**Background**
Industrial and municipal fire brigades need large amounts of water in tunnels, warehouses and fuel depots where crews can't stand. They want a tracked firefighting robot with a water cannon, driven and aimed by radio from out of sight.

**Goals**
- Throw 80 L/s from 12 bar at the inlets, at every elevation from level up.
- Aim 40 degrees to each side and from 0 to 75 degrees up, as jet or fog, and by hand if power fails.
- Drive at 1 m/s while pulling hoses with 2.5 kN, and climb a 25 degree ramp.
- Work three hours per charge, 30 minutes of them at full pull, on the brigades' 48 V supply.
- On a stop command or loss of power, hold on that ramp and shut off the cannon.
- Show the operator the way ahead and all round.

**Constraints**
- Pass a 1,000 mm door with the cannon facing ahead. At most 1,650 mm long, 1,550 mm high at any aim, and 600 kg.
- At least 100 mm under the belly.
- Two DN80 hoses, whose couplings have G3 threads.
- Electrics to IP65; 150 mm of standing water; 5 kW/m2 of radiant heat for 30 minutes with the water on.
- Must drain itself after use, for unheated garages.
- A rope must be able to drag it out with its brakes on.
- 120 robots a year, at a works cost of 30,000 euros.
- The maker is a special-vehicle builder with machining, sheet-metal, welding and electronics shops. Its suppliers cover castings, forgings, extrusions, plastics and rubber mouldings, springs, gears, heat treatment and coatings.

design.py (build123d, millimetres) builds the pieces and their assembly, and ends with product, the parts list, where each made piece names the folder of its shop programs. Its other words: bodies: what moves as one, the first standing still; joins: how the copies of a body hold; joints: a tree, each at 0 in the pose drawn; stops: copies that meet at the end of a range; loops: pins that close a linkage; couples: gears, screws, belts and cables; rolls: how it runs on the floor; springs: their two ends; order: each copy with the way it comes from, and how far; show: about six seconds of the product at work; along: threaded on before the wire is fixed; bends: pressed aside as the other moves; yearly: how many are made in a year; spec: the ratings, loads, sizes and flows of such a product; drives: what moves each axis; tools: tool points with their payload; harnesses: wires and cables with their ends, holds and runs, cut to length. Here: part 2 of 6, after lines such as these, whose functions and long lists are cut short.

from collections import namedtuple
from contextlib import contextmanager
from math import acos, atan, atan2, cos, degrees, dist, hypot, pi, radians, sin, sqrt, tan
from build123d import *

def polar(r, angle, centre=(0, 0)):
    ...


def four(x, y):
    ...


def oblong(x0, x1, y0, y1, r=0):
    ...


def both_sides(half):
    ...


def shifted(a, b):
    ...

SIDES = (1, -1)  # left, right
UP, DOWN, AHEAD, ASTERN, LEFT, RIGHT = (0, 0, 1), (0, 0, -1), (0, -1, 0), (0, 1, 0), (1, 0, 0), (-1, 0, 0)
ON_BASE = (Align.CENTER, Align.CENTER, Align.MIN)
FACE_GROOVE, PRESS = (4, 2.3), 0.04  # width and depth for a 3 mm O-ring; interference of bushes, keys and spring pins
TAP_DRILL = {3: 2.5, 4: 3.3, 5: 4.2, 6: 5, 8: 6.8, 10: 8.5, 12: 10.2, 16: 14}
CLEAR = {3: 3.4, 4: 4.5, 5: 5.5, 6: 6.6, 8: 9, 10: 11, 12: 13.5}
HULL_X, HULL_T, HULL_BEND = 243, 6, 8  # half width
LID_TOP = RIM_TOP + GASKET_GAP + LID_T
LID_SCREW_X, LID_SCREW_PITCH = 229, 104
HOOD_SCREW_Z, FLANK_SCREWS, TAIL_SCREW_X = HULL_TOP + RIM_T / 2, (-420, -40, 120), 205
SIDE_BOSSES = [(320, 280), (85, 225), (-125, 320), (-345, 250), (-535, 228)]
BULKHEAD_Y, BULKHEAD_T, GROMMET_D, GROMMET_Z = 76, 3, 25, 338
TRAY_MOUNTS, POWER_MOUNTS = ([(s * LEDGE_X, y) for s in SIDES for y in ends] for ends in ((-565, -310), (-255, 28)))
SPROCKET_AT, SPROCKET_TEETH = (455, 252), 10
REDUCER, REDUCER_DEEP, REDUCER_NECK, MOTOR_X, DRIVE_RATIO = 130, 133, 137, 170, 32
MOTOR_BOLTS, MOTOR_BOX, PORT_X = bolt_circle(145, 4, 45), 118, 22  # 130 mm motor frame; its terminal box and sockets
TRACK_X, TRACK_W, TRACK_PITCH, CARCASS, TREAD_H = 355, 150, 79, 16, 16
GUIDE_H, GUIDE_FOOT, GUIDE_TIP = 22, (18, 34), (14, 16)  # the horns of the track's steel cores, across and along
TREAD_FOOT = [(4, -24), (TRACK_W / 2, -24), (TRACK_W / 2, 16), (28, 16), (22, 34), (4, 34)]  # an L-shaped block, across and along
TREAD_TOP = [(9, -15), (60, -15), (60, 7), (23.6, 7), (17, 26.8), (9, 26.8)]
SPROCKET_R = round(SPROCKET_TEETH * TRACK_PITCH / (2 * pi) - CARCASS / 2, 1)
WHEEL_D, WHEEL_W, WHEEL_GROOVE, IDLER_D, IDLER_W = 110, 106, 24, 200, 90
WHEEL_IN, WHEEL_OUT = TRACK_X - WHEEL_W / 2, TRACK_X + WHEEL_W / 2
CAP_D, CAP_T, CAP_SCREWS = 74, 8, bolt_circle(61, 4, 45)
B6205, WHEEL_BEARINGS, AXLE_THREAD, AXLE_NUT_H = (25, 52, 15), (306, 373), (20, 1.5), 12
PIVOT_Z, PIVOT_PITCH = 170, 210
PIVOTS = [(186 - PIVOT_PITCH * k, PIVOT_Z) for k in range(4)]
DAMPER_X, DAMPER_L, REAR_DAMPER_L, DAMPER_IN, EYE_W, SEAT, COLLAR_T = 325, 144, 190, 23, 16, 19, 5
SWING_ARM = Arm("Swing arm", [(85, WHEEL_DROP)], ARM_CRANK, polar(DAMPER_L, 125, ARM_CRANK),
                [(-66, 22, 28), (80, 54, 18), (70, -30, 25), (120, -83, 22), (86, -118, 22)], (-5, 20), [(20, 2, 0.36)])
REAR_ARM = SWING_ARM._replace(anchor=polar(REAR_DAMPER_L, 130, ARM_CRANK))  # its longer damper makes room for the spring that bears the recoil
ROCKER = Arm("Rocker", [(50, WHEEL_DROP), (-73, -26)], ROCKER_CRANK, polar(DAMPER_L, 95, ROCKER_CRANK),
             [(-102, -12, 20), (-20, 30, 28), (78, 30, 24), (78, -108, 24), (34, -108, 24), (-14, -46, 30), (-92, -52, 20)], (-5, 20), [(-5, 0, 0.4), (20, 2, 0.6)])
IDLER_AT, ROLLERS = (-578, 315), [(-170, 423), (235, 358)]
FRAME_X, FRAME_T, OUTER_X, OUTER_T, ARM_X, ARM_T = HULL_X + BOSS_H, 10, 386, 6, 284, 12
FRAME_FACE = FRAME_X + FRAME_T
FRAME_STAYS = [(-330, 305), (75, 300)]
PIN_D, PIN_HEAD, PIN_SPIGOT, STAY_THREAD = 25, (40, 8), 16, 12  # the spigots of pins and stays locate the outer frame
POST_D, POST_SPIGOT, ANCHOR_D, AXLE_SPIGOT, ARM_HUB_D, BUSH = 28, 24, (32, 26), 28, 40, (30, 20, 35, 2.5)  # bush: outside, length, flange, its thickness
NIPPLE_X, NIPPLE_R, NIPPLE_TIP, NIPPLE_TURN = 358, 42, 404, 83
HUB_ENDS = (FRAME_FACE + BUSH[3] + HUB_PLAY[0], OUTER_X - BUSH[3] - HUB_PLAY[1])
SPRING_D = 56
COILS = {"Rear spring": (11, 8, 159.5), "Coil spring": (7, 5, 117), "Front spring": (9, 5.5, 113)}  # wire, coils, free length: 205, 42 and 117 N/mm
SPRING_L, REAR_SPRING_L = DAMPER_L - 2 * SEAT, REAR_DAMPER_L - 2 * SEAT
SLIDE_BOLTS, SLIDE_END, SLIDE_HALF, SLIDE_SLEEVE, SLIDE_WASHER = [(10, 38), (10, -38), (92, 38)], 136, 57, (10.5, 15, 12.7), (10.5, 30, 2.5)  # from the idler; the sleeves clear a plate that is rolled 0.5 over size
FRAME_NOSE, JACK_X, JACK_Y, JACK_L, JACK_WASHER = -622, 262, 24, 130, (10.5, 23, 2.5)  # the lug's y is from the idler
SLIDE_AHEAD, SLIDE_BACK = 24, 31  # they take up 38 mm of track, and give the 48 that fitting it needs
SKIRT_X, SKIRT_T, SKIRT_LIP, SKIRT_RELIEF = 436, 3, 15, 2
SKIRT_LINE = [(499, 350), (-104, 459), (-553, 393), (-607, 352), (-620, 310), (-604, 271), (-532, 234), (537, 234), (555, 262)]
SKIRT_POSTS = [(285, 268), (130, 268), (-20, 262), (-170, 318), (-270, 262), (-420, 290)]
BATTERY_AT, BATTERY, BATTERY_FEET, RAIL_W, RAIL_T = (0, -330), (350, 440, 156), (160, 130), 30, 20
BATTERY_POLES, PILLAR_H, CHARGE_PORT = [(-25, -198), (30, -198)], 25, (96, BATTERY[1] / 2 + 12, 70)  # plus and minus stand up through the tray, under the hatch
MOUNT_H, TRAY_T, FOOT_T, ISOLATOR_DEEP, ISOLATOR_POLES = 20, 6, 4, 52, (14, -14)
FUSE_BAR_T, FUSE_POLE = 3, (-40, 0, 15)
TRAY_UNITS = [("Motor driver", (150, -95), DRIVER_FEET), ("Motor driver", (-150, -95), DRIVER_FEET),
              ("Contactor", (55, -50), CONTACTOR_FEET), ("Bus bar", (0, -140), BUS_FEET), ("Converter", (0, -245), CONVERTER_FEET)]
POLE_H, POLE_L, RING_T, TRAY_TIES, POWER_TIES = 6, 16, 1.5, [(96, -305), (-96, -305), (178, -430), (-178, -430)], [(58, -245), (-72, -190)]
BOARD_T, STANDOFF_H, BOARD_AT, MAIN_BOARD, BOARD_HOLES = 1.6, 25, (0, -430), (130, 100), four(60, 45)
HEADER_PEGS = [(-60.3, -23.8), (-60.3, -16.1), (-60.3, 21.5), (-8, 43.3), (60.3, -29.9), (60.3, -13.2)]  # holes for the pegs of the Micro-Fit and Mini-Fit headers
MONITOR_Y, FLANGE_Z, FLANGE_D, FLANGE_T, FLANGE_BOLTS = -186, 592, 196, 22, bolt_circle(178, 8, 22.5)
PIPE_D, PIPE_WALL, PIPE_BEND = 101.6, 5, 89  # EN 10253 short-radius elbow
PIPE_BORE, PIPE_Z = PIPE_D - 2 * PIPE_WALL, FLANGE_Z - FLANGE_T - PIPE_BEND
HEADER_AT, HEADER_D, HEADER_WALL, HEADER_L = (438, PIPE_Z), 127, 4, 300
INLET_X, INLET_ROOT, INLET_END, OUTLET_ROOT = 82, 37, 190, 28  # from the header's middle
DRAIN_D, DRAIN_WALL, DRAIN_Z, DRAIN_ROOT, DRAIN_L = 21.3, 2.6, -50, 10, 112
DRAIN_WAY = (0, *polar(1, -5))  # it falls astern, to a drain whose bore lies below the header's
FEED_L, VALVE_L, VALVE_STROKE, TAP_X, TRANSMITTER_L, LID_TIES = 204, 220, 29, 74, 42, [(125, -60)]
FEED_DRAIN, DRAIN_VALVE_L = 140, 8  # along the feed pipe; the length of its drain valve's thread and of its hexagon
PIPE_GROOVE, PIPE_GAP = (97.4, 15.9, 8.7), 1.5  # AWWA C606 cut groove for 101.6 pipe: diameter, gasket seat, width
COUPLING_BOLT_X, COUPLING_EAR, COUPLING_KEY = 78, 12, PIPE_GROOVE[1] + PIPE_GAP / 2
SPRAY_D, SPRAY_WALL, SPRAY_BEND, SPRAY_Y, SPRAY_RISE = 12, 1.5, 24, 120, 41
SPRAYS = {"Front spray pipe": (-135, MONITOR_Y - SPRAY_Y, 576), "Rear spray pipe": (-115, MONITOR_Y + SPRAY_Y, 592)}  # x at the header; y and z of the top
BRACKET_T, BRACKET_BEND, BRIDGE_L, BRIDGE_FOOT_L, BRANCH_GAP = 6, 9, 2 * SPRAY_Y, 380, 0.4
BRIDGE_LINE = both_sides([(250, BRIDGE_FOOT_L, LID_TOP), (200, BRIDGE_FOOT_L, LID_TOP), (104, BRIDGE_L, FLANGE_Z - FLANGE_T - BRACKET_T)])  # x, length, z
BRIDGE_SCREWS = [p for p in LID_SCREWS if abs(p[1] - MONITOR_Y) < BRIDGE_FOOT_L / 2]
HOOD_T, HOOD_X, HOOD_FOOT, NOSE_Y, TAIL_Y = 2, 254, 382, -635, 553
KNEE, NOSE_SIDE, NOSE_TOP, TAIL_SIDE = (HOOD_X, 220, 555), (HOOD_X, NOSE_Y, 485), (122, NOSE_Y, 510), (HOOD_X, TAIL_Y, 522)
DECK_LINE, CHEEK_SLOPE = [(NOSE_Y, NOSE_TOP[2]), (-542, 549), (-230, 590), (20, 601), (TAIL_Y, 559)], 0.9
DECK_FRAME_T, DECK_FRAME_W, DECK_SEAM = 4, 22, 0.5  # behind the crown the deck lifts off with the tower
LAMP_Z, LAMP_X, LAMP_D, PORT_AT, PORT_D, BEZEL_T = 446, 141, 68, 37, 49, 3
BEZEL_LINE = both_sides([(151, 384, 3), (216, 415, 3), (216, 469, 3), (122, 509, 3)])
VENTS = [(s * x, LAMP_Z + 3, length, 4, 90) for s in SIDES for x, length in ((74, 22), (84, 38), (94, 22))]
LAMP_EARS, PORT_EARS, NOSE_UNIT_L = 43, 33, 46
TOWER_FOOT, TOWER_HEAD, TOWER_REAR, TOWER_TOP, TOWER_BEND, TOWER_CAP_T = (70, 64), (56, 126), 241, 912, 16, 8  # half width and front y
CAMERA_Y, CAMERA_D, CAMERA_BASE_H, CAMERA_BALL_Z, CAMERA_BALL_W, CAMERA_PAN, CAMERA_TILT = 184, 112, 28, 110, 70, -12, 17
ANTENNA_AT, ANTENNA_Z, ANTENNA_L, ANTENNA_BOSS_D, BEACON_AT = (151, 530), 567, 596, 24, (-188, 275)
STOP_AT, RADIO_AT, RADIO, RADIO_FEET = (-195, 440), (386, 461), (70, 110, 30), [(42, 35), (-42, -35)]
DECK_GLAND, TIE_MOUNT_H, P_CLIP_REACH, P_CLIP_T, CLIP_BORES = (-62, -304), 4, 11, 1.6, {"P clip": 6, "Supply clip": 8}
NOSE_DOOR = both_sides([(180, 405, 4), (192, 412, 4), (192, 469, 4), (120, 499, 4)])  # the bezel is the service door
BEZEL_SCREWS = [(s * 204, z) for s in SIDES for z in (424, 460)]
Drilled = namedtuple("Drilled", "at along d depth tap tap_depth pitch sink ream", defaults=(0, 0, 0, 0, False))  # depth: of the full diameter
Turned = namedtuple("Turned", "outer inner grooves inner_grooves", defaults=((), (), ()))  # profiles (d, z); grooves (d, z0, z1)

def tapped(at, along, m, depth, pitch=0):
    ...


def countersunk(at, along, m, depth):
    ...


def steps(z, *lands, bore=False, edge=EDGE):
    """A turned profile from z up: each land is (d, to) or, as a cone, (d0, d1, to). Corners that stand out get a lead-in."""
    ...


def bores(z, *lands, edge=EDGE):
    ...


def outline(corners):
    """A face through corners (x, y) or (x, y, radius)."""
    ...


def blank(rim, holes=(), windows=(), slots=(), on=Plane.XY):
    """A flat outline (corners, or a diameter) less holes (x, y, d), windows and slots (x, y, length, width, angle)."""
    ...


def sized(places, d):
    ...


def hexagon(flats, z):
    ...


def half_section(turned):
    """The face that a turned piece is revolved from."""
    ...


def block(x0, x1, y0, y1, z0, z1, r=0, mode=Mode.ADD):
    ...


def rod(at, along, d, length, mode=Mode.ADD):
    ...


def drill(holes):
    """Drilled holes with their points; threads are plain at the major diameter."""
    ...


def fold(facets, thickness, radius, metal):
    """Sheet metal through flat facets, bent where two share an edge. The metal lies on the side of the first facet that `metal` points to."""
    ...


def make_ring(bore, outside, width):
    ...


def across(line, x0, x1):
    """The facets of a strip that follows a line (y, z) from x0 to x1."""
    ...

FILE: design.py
def make_reducer_input():
    with BuildPart() as pinion:
        revolve(half_section(Turned(steps(6, (40, 30), (60, 60), (40, 85), (40, 24, REDUCER_NECK - 36)))), Axis.Z)
        rod((0, 0, 0), UP, 22, 56, Mode.SUBTRACT)
        block(0, 13.8, -3, 3, 0, 56, mode=Mode.SUBTRACT)
    return pinion.part


def make_track_motor():
    """Stator frame with its brake and encoder covers and the terminal box."""
    half = REDUCER / 2
    with BuildPart() as motor:
        block(-half, half, -half, half, -14, 0, 12)
        block(-62, 62, -62, 62, -165, -14, 34)
        revolve(half_section(Turned(steps(-228, (80, -208), (112, -165), edge=2))), Axis.Z)
        rod((0, 0, 0), UP, 109.95, 4)
        block(-40, 40, 55, 102, -MOTOR_BOX, -50, 4)
        rod((-PORT_X, GROMMET_Z - SPROCKET_AT[1], -MOTOR_BOX), DOWN, 12, 10)
        rod((0, 0, 4), DOWN, 22.2, 200, Mode.SUBTRACT)
        rod((0, 0, -29.9), DOWN, 71, 115.2, Mode.SUBTRACT)
        for x, y in MOTOR_BOLTS:
            rod((x, y, 0), DOWN, CLEAR[8], 14, Mode.SUBTRACT)
            rod((x, y, -14), DOWN, 22, 200, Mode.SUBTRACT)
    return motor.part


def make_track_motor_rotor():
    with BuildPart() as rotor:
        revolve(half_section(Turned(steps(-194, (22, -145), (70, -30), (22, 54)))), Axis.Z)
        block(0, 13.5, -3, 3, 12, 50)
    return rotor.part


# ---------------------------------------------------------------- tracks and running gear

def swung(p, angle):
    return polar(hypot(*p), degrees(atan2(p[1], p[0])) + angle)


def damper_length(arm):
    return round(dist(arm.anchor, arm.crank))


def damper_stroke(arm, angle):
    """How far the damper is pushed in when its arm has risen by that angle."""
    return damper_length(arm) - dist(arm.anchor, swung(arm.crank, angle))


def stop_place(arm, angle, edge, way):
    """Where the stop stands that this edge of the arm meets at that angle."""
    a, b = arm.line[edge:edge + 2]
    along = degrees(atan2(b[1] - a[1], b[0] - a[0]))
    return swung(polar(POST_D / 2, along + 90, polar(way * dist(a, b), along, a)), angle)


POST_END = DAMPER_X - EYE_W / 2
STATIONS = list(zip(PIVOTS, (REAR_ARM, SWING_ARM, SWING_ARM, ROCKER)))
ROAD_WHEELS = [shifted(pivot, wheel) for pivot, arm in STATIONS for wheel in arm.wheels]
ANCHORS = [shifted(pivot, arm.anchor) for pivot, arm in STATIONS]
ARM_STOPS = {(pivot, stop[0]): shifted(pivot, stop_place(arm, *stop)) for pivot, arm in STATIONS for stop in arm.stops}
TRACK_WHEELS = [(SPROCKET_AT, SPROCKET_R), *((c, WHEEL_D / 2) for c in ROLLERS[::-1]), (IDLER_AT, IDLER_D / 2), *((c, WHEEL_D / 2) for c in ROAD_WHEELS[::-1])]


def track_wraps():
    """For each wheel in turn: centre, radius, the angle at which the track arrives, and how far it wraps."""
    pairs = zip(TRACK_WHEELS, TRACK_WHEELS[1:] + TRACK_WHEELS[:1])
    leaves = [degrees(atan2(b[1] - a[1], b[0] - a[0]) - acos((ra - rb) / dist(a, b))) for (a, ra), (b, rb) in pairs]
    wraps = [(c, r, leaves[k - 1], (leaves[k] - leaves[k - 1]) % 360) for k, (c, r) in enumerate(TRACK_WHEELS)]
    return [w for w in wraps if 0.01 < w[3] < 359]


WRAPS = track_wraps()
FIRST_LUG = 46  # along the cord from where the track meets the sprocket
SPROCKET_TURN = WRAPS[0][2] + degrees(FIRST_LUG / (SPROCKET_R + CARCASS / 2))


def track_loop(offset):
    """The face inside the line that runs offset outside the wheels."""
    with BuildSketch() as loop:
        with BuildLine():
            for (c, r, start, wrap), (c2, r2, start2, _) in zip(WRAPS, WRAPS[1:] + WRAPS[:1]):
                ThreePointArc(*[polar(r + offset, start + wrap * f, c) for f in (0, 0.5, 1)])
                Line(polar(r + offset, start2, c), polar(r2 + offset, start2, c2))
        make_face()
    return loop.sketch


def track_links():
    """A plane on the cord line at each link: x across the track, z outward."""
    runs = []
    for (c, r, start, wrap), (c2, r2, start2, _) in zip(WRAPS, WRAPS[1:] + WRAPS[:1]):
        runs.append((c, r + CARCASS / 2, start, radians(wrap) * (r + CARCASS / 2), dist(polar(r, start2, c), polar(r2, start2, c2))))
    length = sum(arc + straight for *_, arc, straight in runs)
    count, links = round(length / TRACK_PITCH), []
    for k in range(count):
        s = FIRST_LUG + k * length / count
        for c, r, start, arc, straight in runs:
            if s <= arc + straight:
                angle = start + degrees(min(s, arc) / r)
                links.append(Plane(polar(max(s - arc, 0), angle + 90, polar(r, angle, c)), x_dir=UP, z_dir=polar(1, angle)))
                break
            s -= arc + straight
    return links


def tapered(foot, z0, top, z1, root):
    """A lug from its foot to its top outline, carried on below the foot by root so that it meets a curved carcass."""
    sunk = [(a[0] if abs(a[0]) == TRACK_W / 2 else a[0] + (a[0] - b[0]) * root, a[1] + (a[1] - b[1]) * root, z0 + (z0 - z1) * root) for a, b in zip(foot, top)]
    return Solid.make_loft([Wire.make_polygon(sunk), Wire.make_polygon([(*p, z1) for p in top])], ruled=True)


def make_track():
    """Each link has a forged steel core under the endless steel cord; the sprocket drives the core's horn."""
    half = CARCASS / 2
    lugs = [tapered([(s * x, y) for x, y in TREAD_FOOT], half, [(s * x, y) for x, y in TREAD_TOP], half + TREAD_H, 0.2) for s in SIDES]
    guide = tapered(four(GUIDE_FOOT[0] / 2, GUIDE_FOOT[1] / 2), -half, four(GUIDE_TIP[0] / 2, GUIDE_TIP[1] / 2), -half - GUIDE_H, 0.1)
    lugs = [lug.fuse(Solid.extrude(lug.faces().sort_by(Axis.Z)[0], (0, 0, -11))) for lug in lugs]
    with BuildPart() as track:
        with BuildSketch():
            add(track_loop(CARCASS))
            add(track_loop(0), mode=Mode.SUBTRACT)
        extrude(amount=TRACK_W / 2, both=True)
        add([link * lug for link in track_links() for lug in (*lugs, guide)])
    return track.part


WHEEL_SEAT = B6205[1] - 0.024  # N7; the shoulders and the axle's nut keep the rings in place
WHEEL_BORE = bores(WHEEL_IN, (WHEEL_SEAT, WHEEL_BEARINGS[0] + B6205[2]), (46, WHEEL_BEARINGS[1]), (WHEEL_SEAT, WHEEL_OUT))
GROOVE_X = (TRACK_X - WHEEL_GROOVE / 2, TRACK_X + WHEEL_GROOVE / 2)
ROAD_WHEEL = Turned(steps(WHEEL_IN, (WHEEL_D - 8, WHEEL_D, WHEEL_IN + 4), (WHEEL_D, WHEEL_OUT - 4), (WHEEL_D, WHEEL_D - 8, WHEEL_OUT)), WHEEL_BORE, [(WHEEL_D - 2 * GUIDE_H - 4, *GROOVE_X)])
IDLER = Turned(steps(WHEEL_IN, (80, TRACK_X - IDLER_W / 2), (IDLER_D, TRACK_X + IDLER_W / 2), (80, WHEEL_OUT), edge=2), WHEEL_BORE, [(IDLER_D - 2 * GUIDE_H - 4, *GROOVE_X)])
WHEEL_HOLES = [tapped((x, y, WHEEL_OUT), DOWN, 4, 10) for x, y in CAP_SCREWS]


def make_road_wheel():
    with BuildPart() as wheel:
        revolve(half_section(ROAD_WHEEL), Axis.Z)
        drill(WHEEL_HOLES)
    return wheel.part


def make_idler():
    with BuildPart() as idler:
        revolve(half_section(IDLER), Axis.Z)
        drill(WHEEL_HOLES)
    return idler.part


WHEEL_CAP = Turned(steps(WHEEL_OUT - 3, (B6205[1] - 0.1, WHEEL_OUT), (CAP_D, WHEEL_OUT + CAP_T - 1.5), (CAP_D, CAP_D - 3, WHEEL_OUT + CAP_T)))
CAP_HOLES = [countersunk((x, y, WHEEL_OUT + CAP_T), DOWN, 4, CAP_T + 1) for x, y in CAP_SCREWS]


def make_wheel_cap():
    with BuildPart() as cap:
        revolve(half_section(WHEEL_CAP), Axis.Z)
        drill(CAP_HOLES)
    return cap.part


BEARING_SPACER = Turned(steps(WHEEL_BEARINGS[0] + B6205[2], (32, WHEEL_BEARINGS[1])), bores(WHEEL_BEARINGS[0] + B6205[2], (B6205[0] + 0.5, WHEEL_BEARINGS[1]), edge=0))


def make_bearing_spacer():
    with BuildPart() as spacer:
        revolve(half_section(BEARING_SPACER), Axis.Z)
    return spacer.part


NUT_X, AXLE_END = WHEEL_BEARINGS[1] + B6205[2], WHEEL_OUT - 4.5


def stub_axle(x, thickness):
    """Welded into a plate at x: spigot, collar, bearing seat and a threaded end."""
    return Turned(steps(x, (AXLE_SPIGOT, x + thickness), (33, WHEEL_BEARINGS[0]), (B6205[0] - 0.01, NUT_X - 3), (AXLE_THREAD[0], AXLE_END)), grooves=[(17.7, NUT_X - 3, NUT_X)])


WHEEL_AXLE, ROLLER_AXLE, IDLER_AXLE = stub_axle(ARM_X, ARM_T), stub_axle(FRAME_X, FRAME_T), stub_axle(FRAME_FACE, ARM_T)


def make_wheel_axle():
    with BuildPart() as axle:
        revolve(half_section(WHEEL_AXLE), Axis.Z)
    return axle.part


def make_roller_axle():
    with BuildPart() as axle:
        revolve(half_section(ROLLER_AXLE), Axis.Z)
    return axle.part


def make_idler_axle():
    with BuildPart() as axle:
        revolve(half_section(IDLER_AXLE), Axis.Z)
    return axle.part


SPIGOT_END = OUTER_X + OUTER_T - 0.5
PIVOT_PIN = Turned(steps(FRAME_X - PIN_HEAD[1], (PIN_HEAD[0], FRAME_X), (PIN_D - 0.06, OUTER_X), (PIN_SPIGOT, SPIGOT_END)))
PIN_HOLE = tapped((0, 0, SPIGOT_END), DOWN, 8, 21)
SHOULDER_D, SHOULDER_SUNK = 12, 9  # the screw's shoulder is let into its post, so that no bending reaches the thread
POST_HOLE, ARM_STOP = Drilled((0, 0, POST_END), DOWN, TAP_DRILL[10], 35, 10, 28), Turned(steps(FRAME_X, (POST_SPIGOT, FRAME_FACE), (POST_D, ARM_X + ARM_T + 2)))


def damper_post(x, *lands):
    floor = POST_END - SHOULDER_SUNK
    return Turned(steps(x, *lands), [(0, x), (0, floor), (SHOULDER_D, floor), (SHOULDER_D, POST_END)])


CRANK_POST = damper_post(ARM_X, (POST_SPIGOT, ARM_X + ARM_T), (POST_D, POST_END))
ANCHOR_NECK = DAMPER_X - SPRING_D / 2 - 1  # from here on it clears the spring's collar; 140 MPa at the root under the rear spring's 5.9 kN
ANCHOR_POST = damper_post(FRAME_X, (AXLE_SPIGOT, FRAME_FACE), (ANCHOR_D[0], ANCHOR_NECK - 10), (*ANCHOR_D, ANCHOR_NECK), (ANCHOR_D[1], POST_END))
SKIRT_POST = Turned(steps(OUTER_X, (10, OUTER_X + OUTER_T), (16, SKIRT_X)))
STAY_RELIEF, STAY_END = (9.4, SPIGOT_END, SPIGOT_END + 3), OUTER_X + OUTER_T + 18
FRAME_STAY = Turned(steps(FRAME_X, (POST_SPIGOT, FRAME_FACE), (POST_D, OUTER_X), (PIN_SPIGOT, SPIGOT_END), (STAY_THREAD, STAY_END)), grooves=[STAY_RELIEF])


def make_frame_stay():
    with BuildPart() as stay:
        revolve(half_section(FRAME_STAY), Axis.Z)
    return stay.part


def make_pivot_pin():
    """It passes the inner frame at its full diameter, and its head is fillet welded behind: 140 MPa with 5 kN on its wheel, even without the outer frame."""
    with BuildPart() as pin:
        revolve(half_section(PIVOT_PIN), Axis.Z)
        drill([PIN_HOLE])
    return pin.part


def make_arm_stop():
    with BuildPart() as stop:
        revolve(half_section(ARM_STOP), Axis.Z)
    return stop.part


def make_crank_post():
    with BuildPart() as post:
        revolve(half_section(CRANK_POST), Axis.Z)
        drill([POST_HOLE])
    return post.part


def make_anchor_post():
    with BuildPart() as post:
        revolve(half_section(ANCHOR_POST), Axis.Z)
        drill([POST_HOLE])
    return post.part


def make_side_plate_post():
    with BuildPart() as post:
        revolve(half_section(SKIRT_POST), Axis.Z)
    return post.part


WASHER_T = 6
PIVOT_WASHER, WASHER_HOLE = Turned(steps(0, (30, WASHER_T))), countersunk((0, 0, WASHER_T), DOWN, 8, WASHER_T + 1)


def make_pivot_washer():
    with BuildPart() as washer:
        revolve(half_section(PIVOT_WASHER), Axis.Z)
        drill([WASHER_HOLE])
    return washer.part


ARM_HUB = Turned(steps(HUB_ENDS[0], (ARM_HUB_D - 2, ARM_X + ARM_T), (ARM_HUB_D, HUB_ENDS[1])), bores(HUB_ENDS[0], (BUSH[0], HUB_ENDS[1])))
NIPPLE_HOLE = tapped((ARM_HUB_D / 2, 0, NIPPLE_X), RIGHT, 6, 9)


def make_arm_hub():
    with BuildPart() as hub:
        revolve(half_section(ARM_HUB), Axis.Z)
        drill([NIPPLE_HOLE])
    return hub.part


def arm_blank(arm):
    return blank(arm.line, [(0, 0, ARM_HUB_D - 1.8), (*arm.crank, POST_SPIGOT + 0.2), *sized(arm.wheels, AXLE_SPIGOT + 0.2)])


def make_swing_arm():
    with BuildPart() as arm:
        extrude(arm_blank(SWING_ARM), ARM_T)
    return arm.part


def make_rocker():
    with BuildPart() as rocker:
        extrude(arm_blank(ROCKER), ARM_T)
    return rocker.part


SLIDE_HOLES = [tapped((*shifted(IDLER_AT, p), FRAME_T), DOWN, 10, FRAME_T + 4) for p in SLIDE_BOLTS]


def make_inner_frame():
    back, high = IDLER_AT[0] + JACK_Y + ARM_T + SLIDE_BACK + 16, IDLER_AT[1]
    gap = [(FRAME_NOSE, high + 20), (back, high + 20, 10), (back, high - 20, 10), (FRAME_NOSE, high - 20)]  # the slide's lug and its jack screw lie in it
    rim = [(366, 200, 20), (366, 335, 20), (240, 394, 40), (200, 377, 30), (85, 377, 30), (40, 352, 30), (-90, 352, 30), (-170, 474, 28), (-240, 372, 30), (FRAME_NOSE, 372, 10), *gap, (FRAME_NOSE, 250, 20), (-545, 185, 20), (-456, 138, 25), (-340, 126, 40), (-260, 138, 40), (320, 138, 25)]
    holes = [*sized(SIDE_BOSSES, CLEAR[12]), *sized(PIVOTS, PIN_D + 0.15), *sized(ROLLERS + ANCHORS, AXLE_SPIGOT + 0.2), *sized([*FRAME_STAYS, *ARM_STOPS.values()], POST_SPIGOT + 0.2)]
    windows = [oblong(y0, y1, 210, 280, 20) for y0, y1 in ((-120, 40), (-295, -150), (-445, -385))]
    with BuildPart() as frame:
        extrude(blank(rim, holes, windows), FRAME_T)
        drill(SLIDE_HOLES)
    return frame.part


def make_outer_frame():
    """A slanted leg reaches down to each pivot, with a slot in which the arm's grease nipple swings."""
    low, notch, front = PIVOT_Z - 21, 236, PIVOTS[-1][0] - 21
    legs = [corner for y, _ in PIVOTS[:-1] for corner in ((y + 24, notch, 8), (y + 21, low, 20), (y - 14, low, 20), (y - 130, notch, 12))]
    rim = [(312, 292, 15), (312, notch, 15), *legs, (front + 48, notch, 8), (front + 40, low, 16), (front, low, 21), (front, 338, 20), (110, 338, 20), (165, 292, 20)]
    slots = [*((y - 66, 218, 44, 20, -37) for y, _ in PIVOTS[:-1]), *((y, z + NIPPLE_R - 0.5, 31, 13, 0) for y, z in PIVOTS)]
    with BuildPart() as frame:
        extrude(blank(rim, sized(PIVOTS + FRAME_STAYS, PIN_SPIGOT + 0.3) + sized(SKIRT_POSTS, 10.2), slots=slots), OUTER_T)
    return frame.part


def make_idler_slide():
    """It runs on three sleeves under wide washers, whose bolts stay tight; only the jack screw sets it."""
    wide = SLIDE_SLEEVE[1] + 0.3
    slots = [(y + (SLIDE_AHEAD - SLIDE_BACK) / 2, z, SLIDE_AHEAD + SLIDE_BACK + wide, wide, 0) for y, z in SLIDE_BOLTS]
    rim = [(-41, -SLIDE_HALF, 10), (100, -SLIDE_HALF, 10), (100, 18, 10), (SLIDE_END, 18, 10), (SLIDE_END, SLIDE_HALF, 10), (-41, SLIDE_HALF, 10)]
    with BuildPart() as slide:
        extrude(blank(rim, [(0, 0, AXLE_SPIGOT + 0.2)], slots=slots), ARM_T)
    return slide.part


JACK_HIGH, JACK_HOLE = FRAME_FACE - JACK_X, tapped((0, 0, ARM_T), DOWN, 10, ARM_T + 4)


def make_jack_lug():
    with BuildPart() as lug:
        extrude(blank([(-JACK_HIGH, -15), (14, -13, 5), (14, 13, 5), (-JACK_HIGH, 15)]), ARM_T)
        drill([JACK_HOLE])
    return lug.part


def make_jack_plate():
    """It bridges the gap in the frame's nose. The jack screw is captive in it, and a socket reaches its head from ahead, between hull and track."""
    with BuildPart() as plate:
        extrude(blank(oblong(-16, JACK_HIGH - 0.5, -36, 36, 3), [(0, 0, CLEAR[10])]), FRAME_T)
    return plate.part


def side_plate(s):
    """A plain guard with a lip along its upper edges."""
    toward = lambda a, b: polar(SKIRT_RELIEF * (a in SKIRT_LINE[1:3]), degrees(atan2(b[1] - a[1], b[0] - a[0])), a)
    edges = [[toward(a, b), toward(b, a)] for a, b in zip(SKIRT_LINE, SKIRT_LINE[1:4])]
    lips = [across(edge, s * SKIRT_X, s * (SKIRT_X - SKIRT_LIP))[0] for edge in edges]
    with BuildPart() as plate:
        fold([[(s * SKIRT_X, *p) for p in sum(edges, []) + SKIRT_LINE[4:]], *lips], SKIRT_T, SKIRT_T, (s, 0, 0))
        for corner, r in zip(SKIRT_LINE[4:], (50, 50, 30, 15, 15)):
            fillet(plate.edges().filter_by(Axis.X).sort_by_distance((s * SKIRT_X, *corner))[0], r)
    return plate.part


def make_left_side_plate():
    return side_plate(1)


def make_right_side_plate():
    return side_plate(-1)


def make_pivot_bush():
    outside, length, flange, thick = BUSH
    with BuildPart() as bush:
        revolve(half_section(Turned(steps(thick - length, (outside + PRESS, 0), (flange, thick)), bores(thick - length, (PIN_D, thick)))), Axis.Z)
    return bush.part


def make_grease_nipple():
    """DIN 71412 C, M6."""
    with BuildPart() as nipple:
        rod((0, 0, -5), UP, 6, 5)
        extrude(hexagon(9, 0), 13)
        rod((0, 0, 9), LEFT, 5, 12)
        with Locations((12, 0, 9)):
            Sphere(3.25)
    return nipple.part


def make_pivot_nipple():
    """A long DIN 71412 A nipple in an elbow adaptor: its head stands outside the outer frame."""
    high, reach = NIPPLE_R - ARM_HUB_D / 2, NIPPLE_TIP - NIPPLE_X
    with BuildPart() as nipple:
        rod((0, 0, -4.5), UP, 6, 4.5)
        extrude(hexagon(10, 0), high + 6)
        rod((0, 0, high), LEFT, 8, reach - 7)
        rod((0, 0, high), LEFT, 5, reach)
        with Locations((reach, 0, high)):
            Sphere(3.25)
    return nipple.part


def make_shoulder_screw():
    """ISO 7379, 12 x 25, M10; the shoulder seats at z = 0."""
    head = SHOULDER_SUNK + EYE_W
    with BuildPart() as screw:
        revolve(half_section(Turned(steps(-16, (10, 0), (SHOULDER_D - 0.03, head), (18, head + 9), edge=0.3))), Axis.Z)
        extrude(hexagon(6, head + 9), -5, mode=Mode.SUBTRACT)
    return screw.part


DAMPER_TUBE, PISTON = 52, 78  # from the lower eye: the tube's end, and the piston's back at rest


def damper_eye(z):
    rod((0.1 - EYE_W / 2, 0, z), LEFT, 22, EYE_W - 0.2)
    rod((-EYE_W / 2, 0, z), LEFT, SHOULDER_D + 0.03, EYE_W, Mode.SUBTRACT)


def make_damper_tube(arm):
    length = damper_length(arm)
    with BuildPart() as tube:
        revolve(half_section(Turned(steps(6, (14, SEAT - COLLAR_T), (27, length - DAMPER_TUBE)))), Axis.Z)
        damper_eye(0)
        rod((0, 0, 30), UP, 20.1, length - PISTON - damper_stroke(arm, arm.limits[0]) - 30, Mode.SUBTRACT)
        rod((0, 0, length - DAMPER_TUBE), DOWN, 10.06, 40, Mode.SUBTRACT)
    return tube.part


def make_damper_rod(arm):
    length = damper_length(arm)
    back, bump, seat = length - PISTON, length - DAMPER_TUBE + DAMPER_IN, length - SEAT
    with BuildPart() as piston:
        revolve(half_section(Turned(steps(back - 8, (20, back), (10, bump), (27, seat), (SPRING_D, seat + 4), (14, length - 6)))), Axis.Z)
        damper_eye(length)
    return piston.part


def spring_tube(piece, length=SPRING_L):
    return make_ring(SPRING_D - 2 * COILS[piece][0], SPRING_D, length)


def make_coil_spring():
    """The middle stations are soft, so that the hull doesn't rock on them: 320 N on the wheel at rest, 750 at its stop."""
    return spring_tube("Coil spring")


def make_rear_spring():
    """The jet's recoil bears on the last station: 1060 N on the wheel at rest, 3320 at its stop."""
    return spring_tube("Rear spring", REAR_SPRING_L)


def make_front_spring():
    """Braking, bumps and a steep jet bear on the rocker: 900 N on the wheel at rest, 2300 at its stop."""
    return spring_tube("Front spring")


# ---------------------------------------------------------------- electrics

BOARD_POSTS = [shifted(BOARD_AT, p) for p in BOARD_HOLES]
TRAY_HOLES = [tapped((*p, TRAY_T), DOWN, 3, TRAY_T + 2) for p in BOARD_POSTS]
POWER_HOLES = [tapped((centre[0] - x, centre[1] + y, 0), UP, 4, TRAY_T + 2) for _, centre, feet in TRAY_UNITS for x, y in feet]


def make_electronics_tray():
    """The battery's poles stand in its window, and pass under the board as the battery is drawn back."""
    window = both_sides([(92, -556, 10), (92, -500, 10), (46, -500, 10), (46, -446, 10)])
    with BuildPart() as tray:
        extrude(blank(oblong(-206, 206, -585, -290, 12), sized(TRAY_MOUNTS, CLEAR[6]), [window]), TRAY_T)
        drill(TRAY_HOLES)
    return tray.part


def make_power_tray():
    """It also leads the heat of the drivers to the hull."""
    with BuildPart() as tray:
        extrude(blank(oblong(-206, 206, -280, 48, 12), sized(POWER_MOUNTS, CLEAR[6])), TRAY_T)
        drill(POWER_HOLES)
    return tray.part


RAIL_HOLES = [tapped((0, s * BATTERY_FEET[1], RAIL_T), DOWN, 8, 11) for s in SIDES]


def make_battery_rail():
    with BuildPart() as rail:
        extrude(blank([(*p, 10) for p in four(RAIL_W / 2, BATTERY_FEET[1] + 20)]), RAIL_T)
        drill(RAIL_HOLES)
    return rail.part


def make_controller_board():
    with BuildPart() as board:
        extrude(blank([(*p, 3) for p in four(MAIN_BOARD[0] / 2, MAIN_BOARD[1] / 2)], sized(BOARD_HOLES, 3.2) + sized(HEADER_PEGS, 3)), BOARD_T)
    return board.part


def make_battery():
    wide, long, high = BATTERY
    with BuildPart() as battery:
        extrude(blank(oblong(-wide / 2, wide / 2, -long / 2, long / 2, 8), sized(four(*BATTERY_FEET), CLEAR[8])), high)
        with Locations(*[(x, y, FOOT_T) for x, y in four(wide / 2, BATTERY_FEET[1])]):
            Box(52, 24, high, align=ON_BASE, mode=Mode.SUBTRACT)
        for x, y in BATTERY_POLES:
            rod((x, y, high), UP, 24, PILLAR_H)
            rod((x, y, high + PILLAR_H), UP, 8, POLE_L)
        rod(CHARGE_PORT, AHEAD, 20, 12)
    return battery.part

def make_main_fuse():
    """A cube fuse on a bar that is bolted to the battery's plus pole."""
    x, _, top = FUSE_POLE
    with BuildPart() as fuse:
        extrude(blank(oblong(x - 12, 12, -12, 12, 3), [(0, 0, 8.4)]), FUSE_BAR_T)
        block(x - 11, x + 11, -11, 11, FUSE_BAR_T, top, 2)
        rod(FUSE_POLE, UP, 8, POLE_L)
    return fuse.part


def make_unit(size, feet, poles=(), sockets=()):
    """A cased unit on its feet, with M6 pole studs on top and round sockets (x, end, z, d) in its ends."""
    wide, long, high = size
    with BuildPart() as unit:
        block(-wide / 2, wide / 2, -long / 2, long / 2, 0, high, 3)
        for x, y in feet:
            extrude(blank(oblong(x - 8, x + 8, y - 8, y + 8, 3), [(x, y, 5.2)]), FOOT_T)
        for x, y in poles:
            rod((x, y, high), UP, 14, POLE_H)
            rod((x, y, high), UP, 6, POLE_L)
        for x, end, z, d in sockets:
            rod((x, end * long / 2, z), (0, end, 0), d, 10)
    return unit.part


def make_rubber_mount():
    with BuildPart() as mount:
        revolve(half_section(Turned(steps(-10, (6, 0), (20, MOUNT_H)))), Axis.Z)
        rod((0, 0, MOUNT_H), DOWN, 6, 8, Mode.SUBTRACT)
    return mount.part


def make_standoff():
    with BuildPart() as standoff:
        extrude(hexagon(5.5, 0), STANDOFF_H)
        rod((0, 0, 0), DOWN, 3, 6)
        rod((0, 0, STANDOFF_H), DOWN, 3, 6, Mode.SUBTRACT)
    return standoff.part


def make_grommet():
    with BuildPart() as grommet:
        revolve(half_section(Turned(steps(-3, (GROMMET_D, 27.5, 0), (GROMMET_D, BULKHEAD_T), (31, BULKHEAD_T + 3)), bores(-3, (20, BULKHEAD_T + 3)))), Axis.Z)
    return grommet.part


def make_turned_unit(z, *lands):
    """A round bought part."""
    with BuildPart() as unit:
        revolve(half_section(Turned(steps(z, *lands))), Axis.Z)
    return unit.part


def make_isolator():
    with BuildPart() as isolator:
        revolve(half_section(Turned(steps(-ISOLATOR_DEEP, (56, -HULL_T), (22, 14)))), Axis.Z)
        for pole in ISOLATOR_POLES:
            rod((0, pole, -ISOLATOR_DEEP), DOWN, 8, 12)
    return isolator.part


def make_isolator_key():
    with BuildPart() as key:
        rod((0, 0, 14), UP, 20, 12)
        block(-26, 26, -5, 5, 20, 40, 4)
    return key.part


# ---------------------------------------------------------------- pipework

RISER_FLANGE = Turned(steps(-FLANGE_T, (FLANGE_D, 0)), bores(-FLANGE_T, (PIPE_BORE, 0)))
RISER_HOLES = [tapped((x, y, 0), DOWN, 8, FLANGE_T + 3) for x, y in FLANGE_BOLTS]
# The pressure tap lies 5.7 bores behind the valve's seat, on the side of the bend, where the wall has the mean pressure; it drains into the riser
TAP_PORT, TAP_WAY = Drilled((TAP_X, 0, -FLANGE_T), UP, 10.5, 15, 12, 10.5, 1.5), Drilled((FLANGE_D / 2, 0, -7.5), RIGHT, TAP_DRILL[8], 56, 8, 14.5)


def make_riser_flange():
    with BuildPart() as flange:
        revolve(half_section(RISER_FLANGE), Axis.Z)
        drill([*RISER_HOLES, TAP_PORT, TAP_WAY])
    return flange.part


def make_monitor_bridge():
    """It leads the jet's recoil from the riser flange into the hull's rim."""
    creases = [[(x, MONITOR_Y - s * length / 2, z) for s in SIDES] for x, length, z in BRIDGE_LINE]
    with BuildPart() as bridge:
        fold([a + b[::-1] for a, b in zip(creases, creases[1:])], BRACKET_T, BRACKET_BEND, UP)
        extrude(blank(PIPE_D + 30, on=Plane((0, MONITOR_Y, LID_TOP))), FLANGE_Z, mode=Mode.SUBTRACT)  # room for the torch round the elbow
        rod((*DECK_GLAND, FLANGE_Z), DOWN, 30, 2 * FLANGE_T, Mode.SUBTRACT)  # the monitor's cable passes here
        rod((TAP_X, MONITOR_Y, FLANGE_Z), DOWN, 32, 2 * FLANGE_T, Mode.SUBTRACT)  # room for a socket on the transmitter
        for _, y, top in SPRAYS.values():
            rod((0, y, top), DOWN, SPRAY_D + 0.1, SPRAY_RISE, Mode.SUBTRACT)
        for x, y in BRIDGE_SCREWS:
            rod((x, y, LID_TOP), UP, 10, BRACKET_T, Mode.SUBTRACT)
    return bridge.part


def make_weld_elbow():
    with BuildPart() as elbow:
        revolve(blank(PIPE_D, [(0, 0, PIPE_BORE)]), Axis((PIPE_BEND, 0, 0), ASTERN), 90)
    return elbow.part


VALVE_Y = MONITOR_Y + PIPE_BEND + FEED_L + PIPE_GAP + VALVE_L / 2
HEADER_PIPE_L = HEADER_AT[0] - OUTLET_ROOT - VALVE_Y - VALVE_L / 2 - PIPE_GAP
VALVE_SEAT, VALVE_SOCKET = 58, (108, 0, -45)
VALVE_DRAIN = Drilled((52, 66, 0), RIGHT, 10.5, 10, 12, 9, 1.5)  # it lies flat, since the lid is close beneath


def end_groove(z, way=1):
    """The groove for a coupling, behind the pipe end at z that points that way."""
    d, seat, width = PIPE_GROOVE
    return (d, *sorted((z - way * seat, z - way * (seat + width))))


def grooved_pipe(length, holes=()):
    with BuildPart() as pipe:
        revolve(half_section(Turned(steps(0, (PIPE_D, length), edge=0), bores(0, (PIPE_BORE, length), edge=0), [end_groove(length)])), Axis.Z)
        drill(holes)
    return pipe.part


FEED_HOLE = Drilled((0, PIPE_D / 2, FEED_DRAIN), AHEAD, 22, PIPE_WALL + 2)  # underneath, for the drain's boss, which ends flush with the bore


def make_feed_pipe():
    return grooved_pipe(FEED_L, [FEED_HOLE])


def make_header_pipe():
    return grooved_pipe(HEADER_PIPE_L)


def make_drain_pipe():
    return make_ring(DRAIN_D - 2 * DRAIN_WALL, DRAIN_D, DRAIN_L)


def make_water_valve():
    """An axial reducing valve; the water flows toward -z. Its pilot holds the set outlet pressure whatever the pump does, and without current lets spring and line pressure shut the disc."""
    # The spring, the pilot's bores and the cage, which takes the drop in two stages of 4 bar at most, are inside the unit
    half = VALVE_L / 2
    outside = steps(-half, (PIPE_D, -80), (PIPE_D, 146, -55), (146, 64), (146, PIPE_D, 78), (PIPE_D, half))
    inside = bores(-half, (PIPE_BORE, -78), (PIPE_BORE, 136, -52), (136, VALVE_SEAT), (PIPE_BORE, half), edge=0)
    with BuildPart() as valve:
        revolve(half_section(Turned(outside, inside, [end_groove(s * half, s) for s in SIDES])), Axis.Z)
        extrude(outline([(52, 54), (52, 75.5), (20, 75.5), *(polar(70.5, a) for a in (82, 70, 58, 50))]), 10, both=True)  # the drain's lug
        drill([VALVE_DRAIN])
        rod((6, 66, 0), LEFT, 5, 35, Mode.SUBTRACT)  # from the lowest point of the belly
        revolve(half_section(Turned(steps(-72, (10, 100, -25), (100, 22), edge=0))), Axis.Z)
        block(-70, 70, -4, 4, -20, 20)
        block(69, 122, -26, 26, -35, 35, 6)
        rod(VALVE_SOCKET, UP, 12, 10)
        rod((0, 0, -20), UP, 94.06, 42, Mode.SUBTRACT)
    return valve.part


def make_valve_disc():
    face = VALVE_SEAT - VALVE_STROKE
    return make_turned_unit(-20, (94, face - 6), (100, face))


def make_coupling_half():
    """Its two keys grip the grooves of the pipe ends."""
    d, key = PIPE_GROOVE[0], COUPLING_KEY
    with BuildPart() as half:
        revolve(half_section(Turned(steps(-24, (130, 24), edge=2), bores(-24, (d, -key), (118, key), (d, 24), edge=0))), Axis.Z, 180)
        for s in SIDES:
            block(*sorted((s * 60, s * (COUPLING_BOLT_X + 14))), 0, COUPLING_EAR, -14, 14)
            rod((s * COUPLING_BOLT_X, 0, 0), ASTERN, CLEAR[10], COUPLING_EAR, Mode.SUBTRACT)
    return half.part


def make_pressure_transmitter():
    with BuildPart() as transmitter:
        revolve(half_section(Turned(steps(-10, (12, 0), (20, TRANSMITTER_L)))), Axis.Z)
        extrude(hexagon(22, 0), 8)
    return transmitter.part


def spray_line(piece):
    """From the header, upstream of the valve, forward and up through the deck."""
    x, y, top = SPRAYS[piece]
    return [(x, HEADER_AT[0] - HEADER_D / 2 + 2 * HEADER_WALL, PIPE_Z), (x, y, PIPE_Z), (0, y, top - SPRAY_RISE), (0, y, top)]


def spray_pipe(piece):
    corners = spray_line(piece)
    with BuildPart() as pipe:
        with BuildLine() as path:
            FilletPolyline(*corners, radius=SPRAY_BEND)
        sweep(blank(SPRAY_D, [(0, 0, SPRAY_D - 2 * SPRAY_WALL)], on=Plane(corners[0], z_dir=AHEAD)), path.line)
    return pipe.part


def make_front_spray_pipe():
    return spray_pipe("Front spray pipe")


def make_rear_spray_pipe():
    return spray_pipe("Rear spray pipe")


G3, INLET_D = (87.9, 2.309), 88.9  # ISO 228 G3: diameter and pitch
INLET_NIPPLE = Turned(steps(INLET_ROOT, (INLET_D, INLET_END - 27), (G3[0], INLET_END)), bores(INLET_ROOT, (76, INLET_END)), [(84, INLET_END - 27, INLET_END - 22)])


def make_inlet_nipple():
    with BuildPart() as nipple:
        revolve(half_section(INLET_NIPPLE), Axis.Z)
    return nipple.part


SPRAY_HOLES = [Drilled((x, -HEADER_D / 2, 0), ASTERN, SPRAY_D + 0.2, HEADER_WALL + 2) for x, _, _ in SPRAYS.values()]


def make_header():
    with BuildPart() as header:
        extrude(blank(HEADER_D, [(0, 0, HEADER_D - 2 * HEADER_WALL)], on=Plane.YZ), HEADER_L / 2, both=True)
        rod((0, 0, 0), AHEAD, PIPE_D + BRANCH_GAP, HEADER_D, Mode.SUBTRACT)
        rod((0, DRAIN_ROOT, DRAIN_Z), DRAIN_WAY, DRAIN_D + BRANCH_GAP, HEADER_D, Mode.SUBTRACT)
        drill(SPRAY_HOLES)
        for s in SIDES:
            rod((s * INLET_X, 0, 0), ASTERN, INLET_D + BRANCH_GAP, HEADER_D, Mode.SUBTRACT)
    return header.part


PORT_BOSS_H = 13
PORT_BOSS, PORT_HOLE = Turned(steps(0, (21.8, PORT_BOSS_H))), tapped((0, 0, PORT_BOSS_H), DOWN, 12, PORT_BOSS_H + 3, 1.5)


def make_port_boss():
    with BuildPart() as boss:
        revolve(half_section(PORT_BOSS), Axis.Z)
        drill([PORT_HOLE])
    return boss.part


def make_header_bracket():
    """It closes the header's end and stands on the hull's rim."""
    x, half, foot, toe = HEADER_L / 2, 70, LID_TOP - PIPE_Z, BRIDGE_LINE[0][0]
    with BuildPart() as bracket:
        wall = [(x, half, foot), (x, half, 30), (x, 30, half), (x, -30, half), (x, -half, 30), (x, -half, foot)]
        fold([wall, [wall[0], wall[-1], (toe, -half, foot), (toe, half, foot)]], BRACKET_T, BRACKET_BEND, LEFT)
        for s in SIDES:
            rod((LID_SCREW_X, s * LID_SCREW_PITCH / 2, foot), UP, 10, BRACKET_T, Mode.SUBTRACT)
    return bracket.part


def make_hose_coupling():
    with BuildPart() as coupling:
        revolve(half_section(Turned(steps(-20, (102, 14), (102, 126, 26), (126, 52), (116, 66), edge=1.5), bores(-20, (G3[0], 0), (74, 40), (92, 66)))), Axis.Z)
        with Locations((0, 0, 39)), PolarLocations(64, 6, 30):
            Box(10, 10, 22)
    return coupling.part


def make_sprinkler():
    """Its jet strikes the plate on top, and falls as an umbrella 3 m across."""
    with BuildPart() as sprinkler:
        revolve(half_section(Turned(steps(-12, (12, 0), (14, 17), (20, 20)))), Axis.Z)
        extrude(hexagon(17, 0), 8)
        block(-4.5, 4.5, -8, 8, 10, 17, mode=Mode.SUBTRACT)
        rod((0, 0, 10), DOWN, 4, 22, Mode.SUBTRACT)
    return sprinkler.part


def make_drain_valve():
    """Line pressure holds its ball on the seat. When the pressure falls, a spring lifts the ball, and the water runs out."""
    with BuildPart() as valve:
        revolve(half_section(Turned(steps(-DRAIN_VALVE_L, (12, 0), (17, 1)))), Axis.Z)
        extrude(hexagon(17, 0), DRAIN_VALVE_L)
        for s in SIDES:
            rod((0, 0, s * DRAIN_VALVE_L), (0, 0, -s), 5, DRAIN_VALVE_L - 3, Mode.SUBTRACT)
    return valve.part


# ---------------------------------------------------------------- hood

def ridge(y, z):
    """Where the cheek, which rises from the crease between knee and nose, reaches the deck."""
    crease = Vector(KNEE) + (Vector(NOSE_TOP) - Vector(KNEE)) * ((KNEE[1] - y) / (KNEE[1] - NOSE_Y))
    return (crease.X - (z - crease.Z) / CHEEK_SLOPE, y, z)


RIDGE = [ridge(*p) for p in DECK_LINE[:-1]]
HAUNCH = (Vector(TAIL_SIDE) - Vector(KNEE)).cross(Vector(RIDGE[-1]) - Vector(KNEE)).normalized()  # square to the facet behind the knee
RIDGE.append((HOOD_X - (DECK_LINE[-1][1] - TAIL_SIDE[2]) * HAUNCH.Z / HAUNCH.X, *DECK_LINE[-1]))


def handed(s, *facets):
    return [[(s * x, y, z) for x, y, z in facet] for facet in facets]


def on_haunch(x, y):
    normal = Vector(HAUNCH.X * x / abs(x), HAUNCH.Y, HAUNCH.Z)
    return Plane(Vector(x, y, KNEE[2] + (HOOD_T - HAUNCH.X * (abs(x) - HOOD_X) - HAUNCH.Y * (y - KNEE[1])) / HAUNCH.Z), z_dir=normal)


def on_deck(x, y):
    (y0, z0), (y1, z1) = next(pair for pair in zip(DECK_LINE, DECK_LINE[1:]) if y <= pair[1][0])
    normal = Vector(0, z0 - z1, y1 - y0).normalized()
    return Plane((x, y, z0 + (z1 - z0) * (y - y0) / (y1 - y0) + HOOD_T / normal.Z), x_dir=LEFT, z_dir=normal)


def make_hood_deck():
    with BuildPart() as deck:
        fold([both_sides([a, b]) for a, b in zip(RIDGE, RIDGE[1:4])], HOOD_T, HOOD_T, UP)
        for rim, centre in ((FLANGE_D + 6, (0, MONITOR_Y)), (16.3, DECK_GLAND), *((25, (0, y)) for _, y, _ in SPRAYS.values())):
            extrude(blank(rim, on=on_deck(*centre)), 12, both=True, mode=Mode.SUBTRACT)
    return deck.part


REAR_DECK, REAR_DECK_L = Plane((0, *DECK_LINE[3]), x_dir=LEFT, z_dir=on_deck(0, TAIL_Y).z_dir), dist(*DECK_LINE[3:])


def deck_edge(y, inset):
    return (RIDGE[3][0] + (RIDGE[4][0] - RIDGE[3][0]) * y / REAR_DECK_L - inset, y)


def deck_outline(inset, r):
    return both_sides([(*deck_edge(y, inset), r) for y in (inset, REAR_DECK_L - inset)])


DECK_SCREWS = both_sides([deck_edge(REAR_DECK_L / 2 + y, DECK_FRAME_W / 2) for y in (-235, 0, 235)])
DECK_HOLES = [tapped((*p, DECK_FRAME_T), DOWN, 4, DECK_FRAME_T + 2) for p in DECK_SCREWS]


def make_rear_deck():
    """It opens the way to the water valve and its couplings, the radios and the camera's screws."""
    y = CAMERA_Y - DECK_LINE[3][0]
    with BuildPart() as deck:
        extrude(blank(deck_outline(DECK_SEAM, 2), sized(DECK_SCREWS, CLEAR[4]), [oblong(-48, 48, y - 45, y + 45, 15)]), HOOD_T)
    return deck.part


def make_deck_frame():
    with BuildPart() as frame:
        extrude(blank(deck_outline(0, 0), windows=[deck_outline(DECK_FRAME_W, 12)]), DECK_FRAME_T)
        drill(DECK_HOLES)
    return frame.part


def flank(s):
    wall = [(HOOD_X, NOSE_Y, HOOD_FOOT), (HOOD_X, TAIL_Y, HOOD_FOOT), TAIL_SIDE, KNEE, NOSE_SIDE]
    with BuildPart() as side:
        fold(handed(s, wall, [KNEE, TAIL_SIDE, RIDGE[4], RIDGE[3]]), HOOD_T, HOOD_T, (s, 0, 0))
        for y in FLANK_SCREWS:
            rod((s * HOOD_X, y, HOOD_SCREW_Z), (s, 0, 0), 7, HOOD_T, Mode.SUBTRACT)
        slope = on_haunch(s * ANTENNA_AT[0], ANTENNA_AT[1])
        with BuildSketch(Plane(slope.origin - (0, 0, HOOD_T / 2 / HAUNCH.Z), x_dir=slope.z_dir.cross(Vector(UP)), z_dir=slope.z_dir)):
            Ellipse(ANTENNA_BOSS_D / 2 + 0.05, ANTENNA_BOSS_D / 2 / HAUNCH.Z + 0.4)  # the boss stands upright in it
        extrude(amount=5, both=True, mode=Mode.SUBTRACT)
        if s < 0:
            extrude(blank(16.3, on=on_haunch(*BEACON_AT)), 5, both=True, mode=Mode.SUBTRACT)
    return side.part


def make_left_flank():
    return flank(1)


def make_right_flank():
    return flank(-1)


def shoulder(s):
    with BuildPart() as facets:
        fold(handed(s, [KNEE, NOSE_SIDE, RIDGE[0]], [KNEE, *RIDGE[:4]]), HOOD_T, HOOD_T, UP)
    return facets.part


def make_left_shoulder():
    return shoulder(1)


def make_right_shoulder():
    return shoulder(-1)


NOSE_HOLES = [(s * x, LAMP_Z, d) for s in SIDES for x, d in ((LAMP_X, LAMP_D), (PORT_AT, PORT_D))]
NOSE_UNITS = [("Headlamp", LAMP_X, LAMP_EARS, 135), ("Headlamp", -LAMP_X, LAMP_EARS, 45), ("Nose camera", -PORT_AT, PORT_EARS, 90), ("Heat sensor", PORT_AT, PORT_EARS, 90)]
BEZEL_STUDS = [polar(s * ears, turn, (x, LAMP_Z)) for _, x, ears, turn in NOSE_UNITS for s in SIDES]
BEZEL_HOLES = [countersunk((*p, BEZEL_T), DOWN, 4, BEZEL_T + 1) for p in BEZEL_SCREWS]


def make_nose_panel():
    with BuildPart() as nose:
        extrude(blank(both_sides([(HOOD_X, HOOD_FOOT), NOSE_SIDE[::2], NOSE_TOP[::2]]), sized(BEZEL_SCREWS, 5), [NOSE_DOOR]), HOOD_T)
    return nose.part


def make_lamp_bezel():
    with BuildPart() as bezel:
        extrude(blank(BEZEL_LINE, NOSE_HOLES, slots=VENTS), BEZEL_T)
        drill(BEZEL_HOLES)
    return bezel.part


def make_tail_panel():
    notches = [(INLET_X, PIPE_Z, INLET_D / 2 + 3), (0, PIPE_Z + DRAIN_Z + (TAIL_Y - HEADER_AT[0] - DRAIN_ROOT) * DRAIN_WAY[2], DRAIN_D / 2 + 3), (-INLET_X, PIPE_Z, INLET_D / 2 + 3)]
    rim = both_sides([(-HOOD_X, HOOD_FOOT), (-HOOD_X, TAIL_SIDE[2]), (-RIDGE[4][0], RIDGE[4][2])])
    rim += [corner for x, z, r in notches for corner in ((x + r, HOOD_FOOT), (x + r, z + r, r - 1), (x - r, z + r, r - 1), (x - r, HOOD_FOOT))]
    with BuildPart() as tail:
        extrude(blank(rim, [(*STOP_AT, 22.3), *((s * TAIL_SCREW_X, HOOD_SCREW_Z, 7) for s in SIDES)]), HOOD_T)
    return tail.part


def tower_corners(y_foot, y_head, inset=0):
    """Foot and head of the tower's left edge."""
    return [(TOWER_FOOT[0] - inset, y_foot, on_deck(0, y_foot).origin.Z + 0.2), (TOWER_HEAD[0] - inset, y_head, TOWER_TOP - TOWER_CAP_T)]


TOWER_FRONT, TOWER_BACK = tower_corners(TOWER_FOOT[1], TOWER_HEAD[1]), tower_corners(TOWER_REAR, TOWER_REAR)
TOWER_LEAN = (TOWER_FOOT[0] - TOWER_HEAD[0]) / (TOWER_FRONT[1][2] - TOWER_FRONT[0][2])
TOWER_BACK[0] = (TOWER_FOOT[0] + TOWER_LEAN * (TOWER_FRONT[0][2] - TOWER_BACK[0][2]), *TOWER_BACK[0][1:])


def make_tower_shell():
    side = TOWER_FRONT + TOWER_BACK[::-1]
    with BuildPart() as shell:
        fold([both_sides(TOWER_FRONT), *handed(1, side), *handed(-1, side)], HOOD_T, TOWER_BEND, ASTERN)
    return shell.part


def make_tower_back():
    with BuildPart() as back:
        extrude(outline(both_sides([(x - HOOD_T - 0.05, z) for x, _, z in TOWER_BACK])), HOOD_T)
    return back.part


CAMERA_HOLES = [tapped((x, y, 0), UP, 6, 10) for x, y in four(25, 25)]
CAP_FRONT, CAP_BACK, CAP_ROUND = TOWER_HEAD[1] - CAMERA_Y, TOWER_REAR - CAMERA_Y, 5
TOWER_CAP_HOLES = [Drilled(h.at, UP, CLEAR[6], TOWER_CAP_T + 1) for h in CAMERA_HOLES]
TOWER_CAP_LINE = both_sides([(TOWER_HEAD[0], CAP_FRONT, TOWER_BEND + HOOD_T), (TOWER_HEAD[0], CAP_BACK, 6)])


def make_tower_cap():
    with BuildPart() as cap:
        extrude(blank(TOWER_CAP_LINE, [(0, 0, 36)]), TOWER_CAP_T)
        drill(TOWER_CAP_HOLES)
        fillet(cap.faces().sort_by(Axis.Z)[-1].outer_wire().edges(), CAP_ROUND)
    return cap.part


ANTENNA_BOSS, ANTENNA_HOLE = Turned(steps(-14, (ANTENNA_BOSS_D, 0))), tapped((0, 0, 0), DOWN, 10, 17)


def make_antenna_boss():
    with BuildPart() as boss:
        revolve(half_section(ANTENNA_BOSS), Axis.Z)
        drill([ANTENNA_HOLE])
    return boss.part


def make_antenna():
    return make_turned_unit(-22, (6, -14), (10, 0), (16, 36), (17, 52), (12, 5, 78), (3, 262), (5, 316), (9, 358), (3, ANTENNA_L - 14), (6, ANTENNA_L))


def make_nose_unit(d, ears, cups):
    """A sealed lamp or camera: it looks through the lamp bezel, and its two ears lie behind it. Cups (x, y, d) are its optics."""
    with BuildPart() as unit:
        revolve(half_section(Turned(steps(-NOSE_UNIT_L, (0.7 * d, d - 1, -0.6 * NOSE_UNIT_L), (d - 1, 1)))), Axis.Z)
        extrude(blank(oblong(-ears - 6, ears + 6, -7, 7, 5), [(s * ears, 0, 5.2) for s in SIDES]), -3)
        for x, y, cup in cups:
            with Locations((x, y, 1 + 0.375 * cup)):
                Sphere(0.625 * cup, mode=Mode.SUBTRACT)
    return unit.part
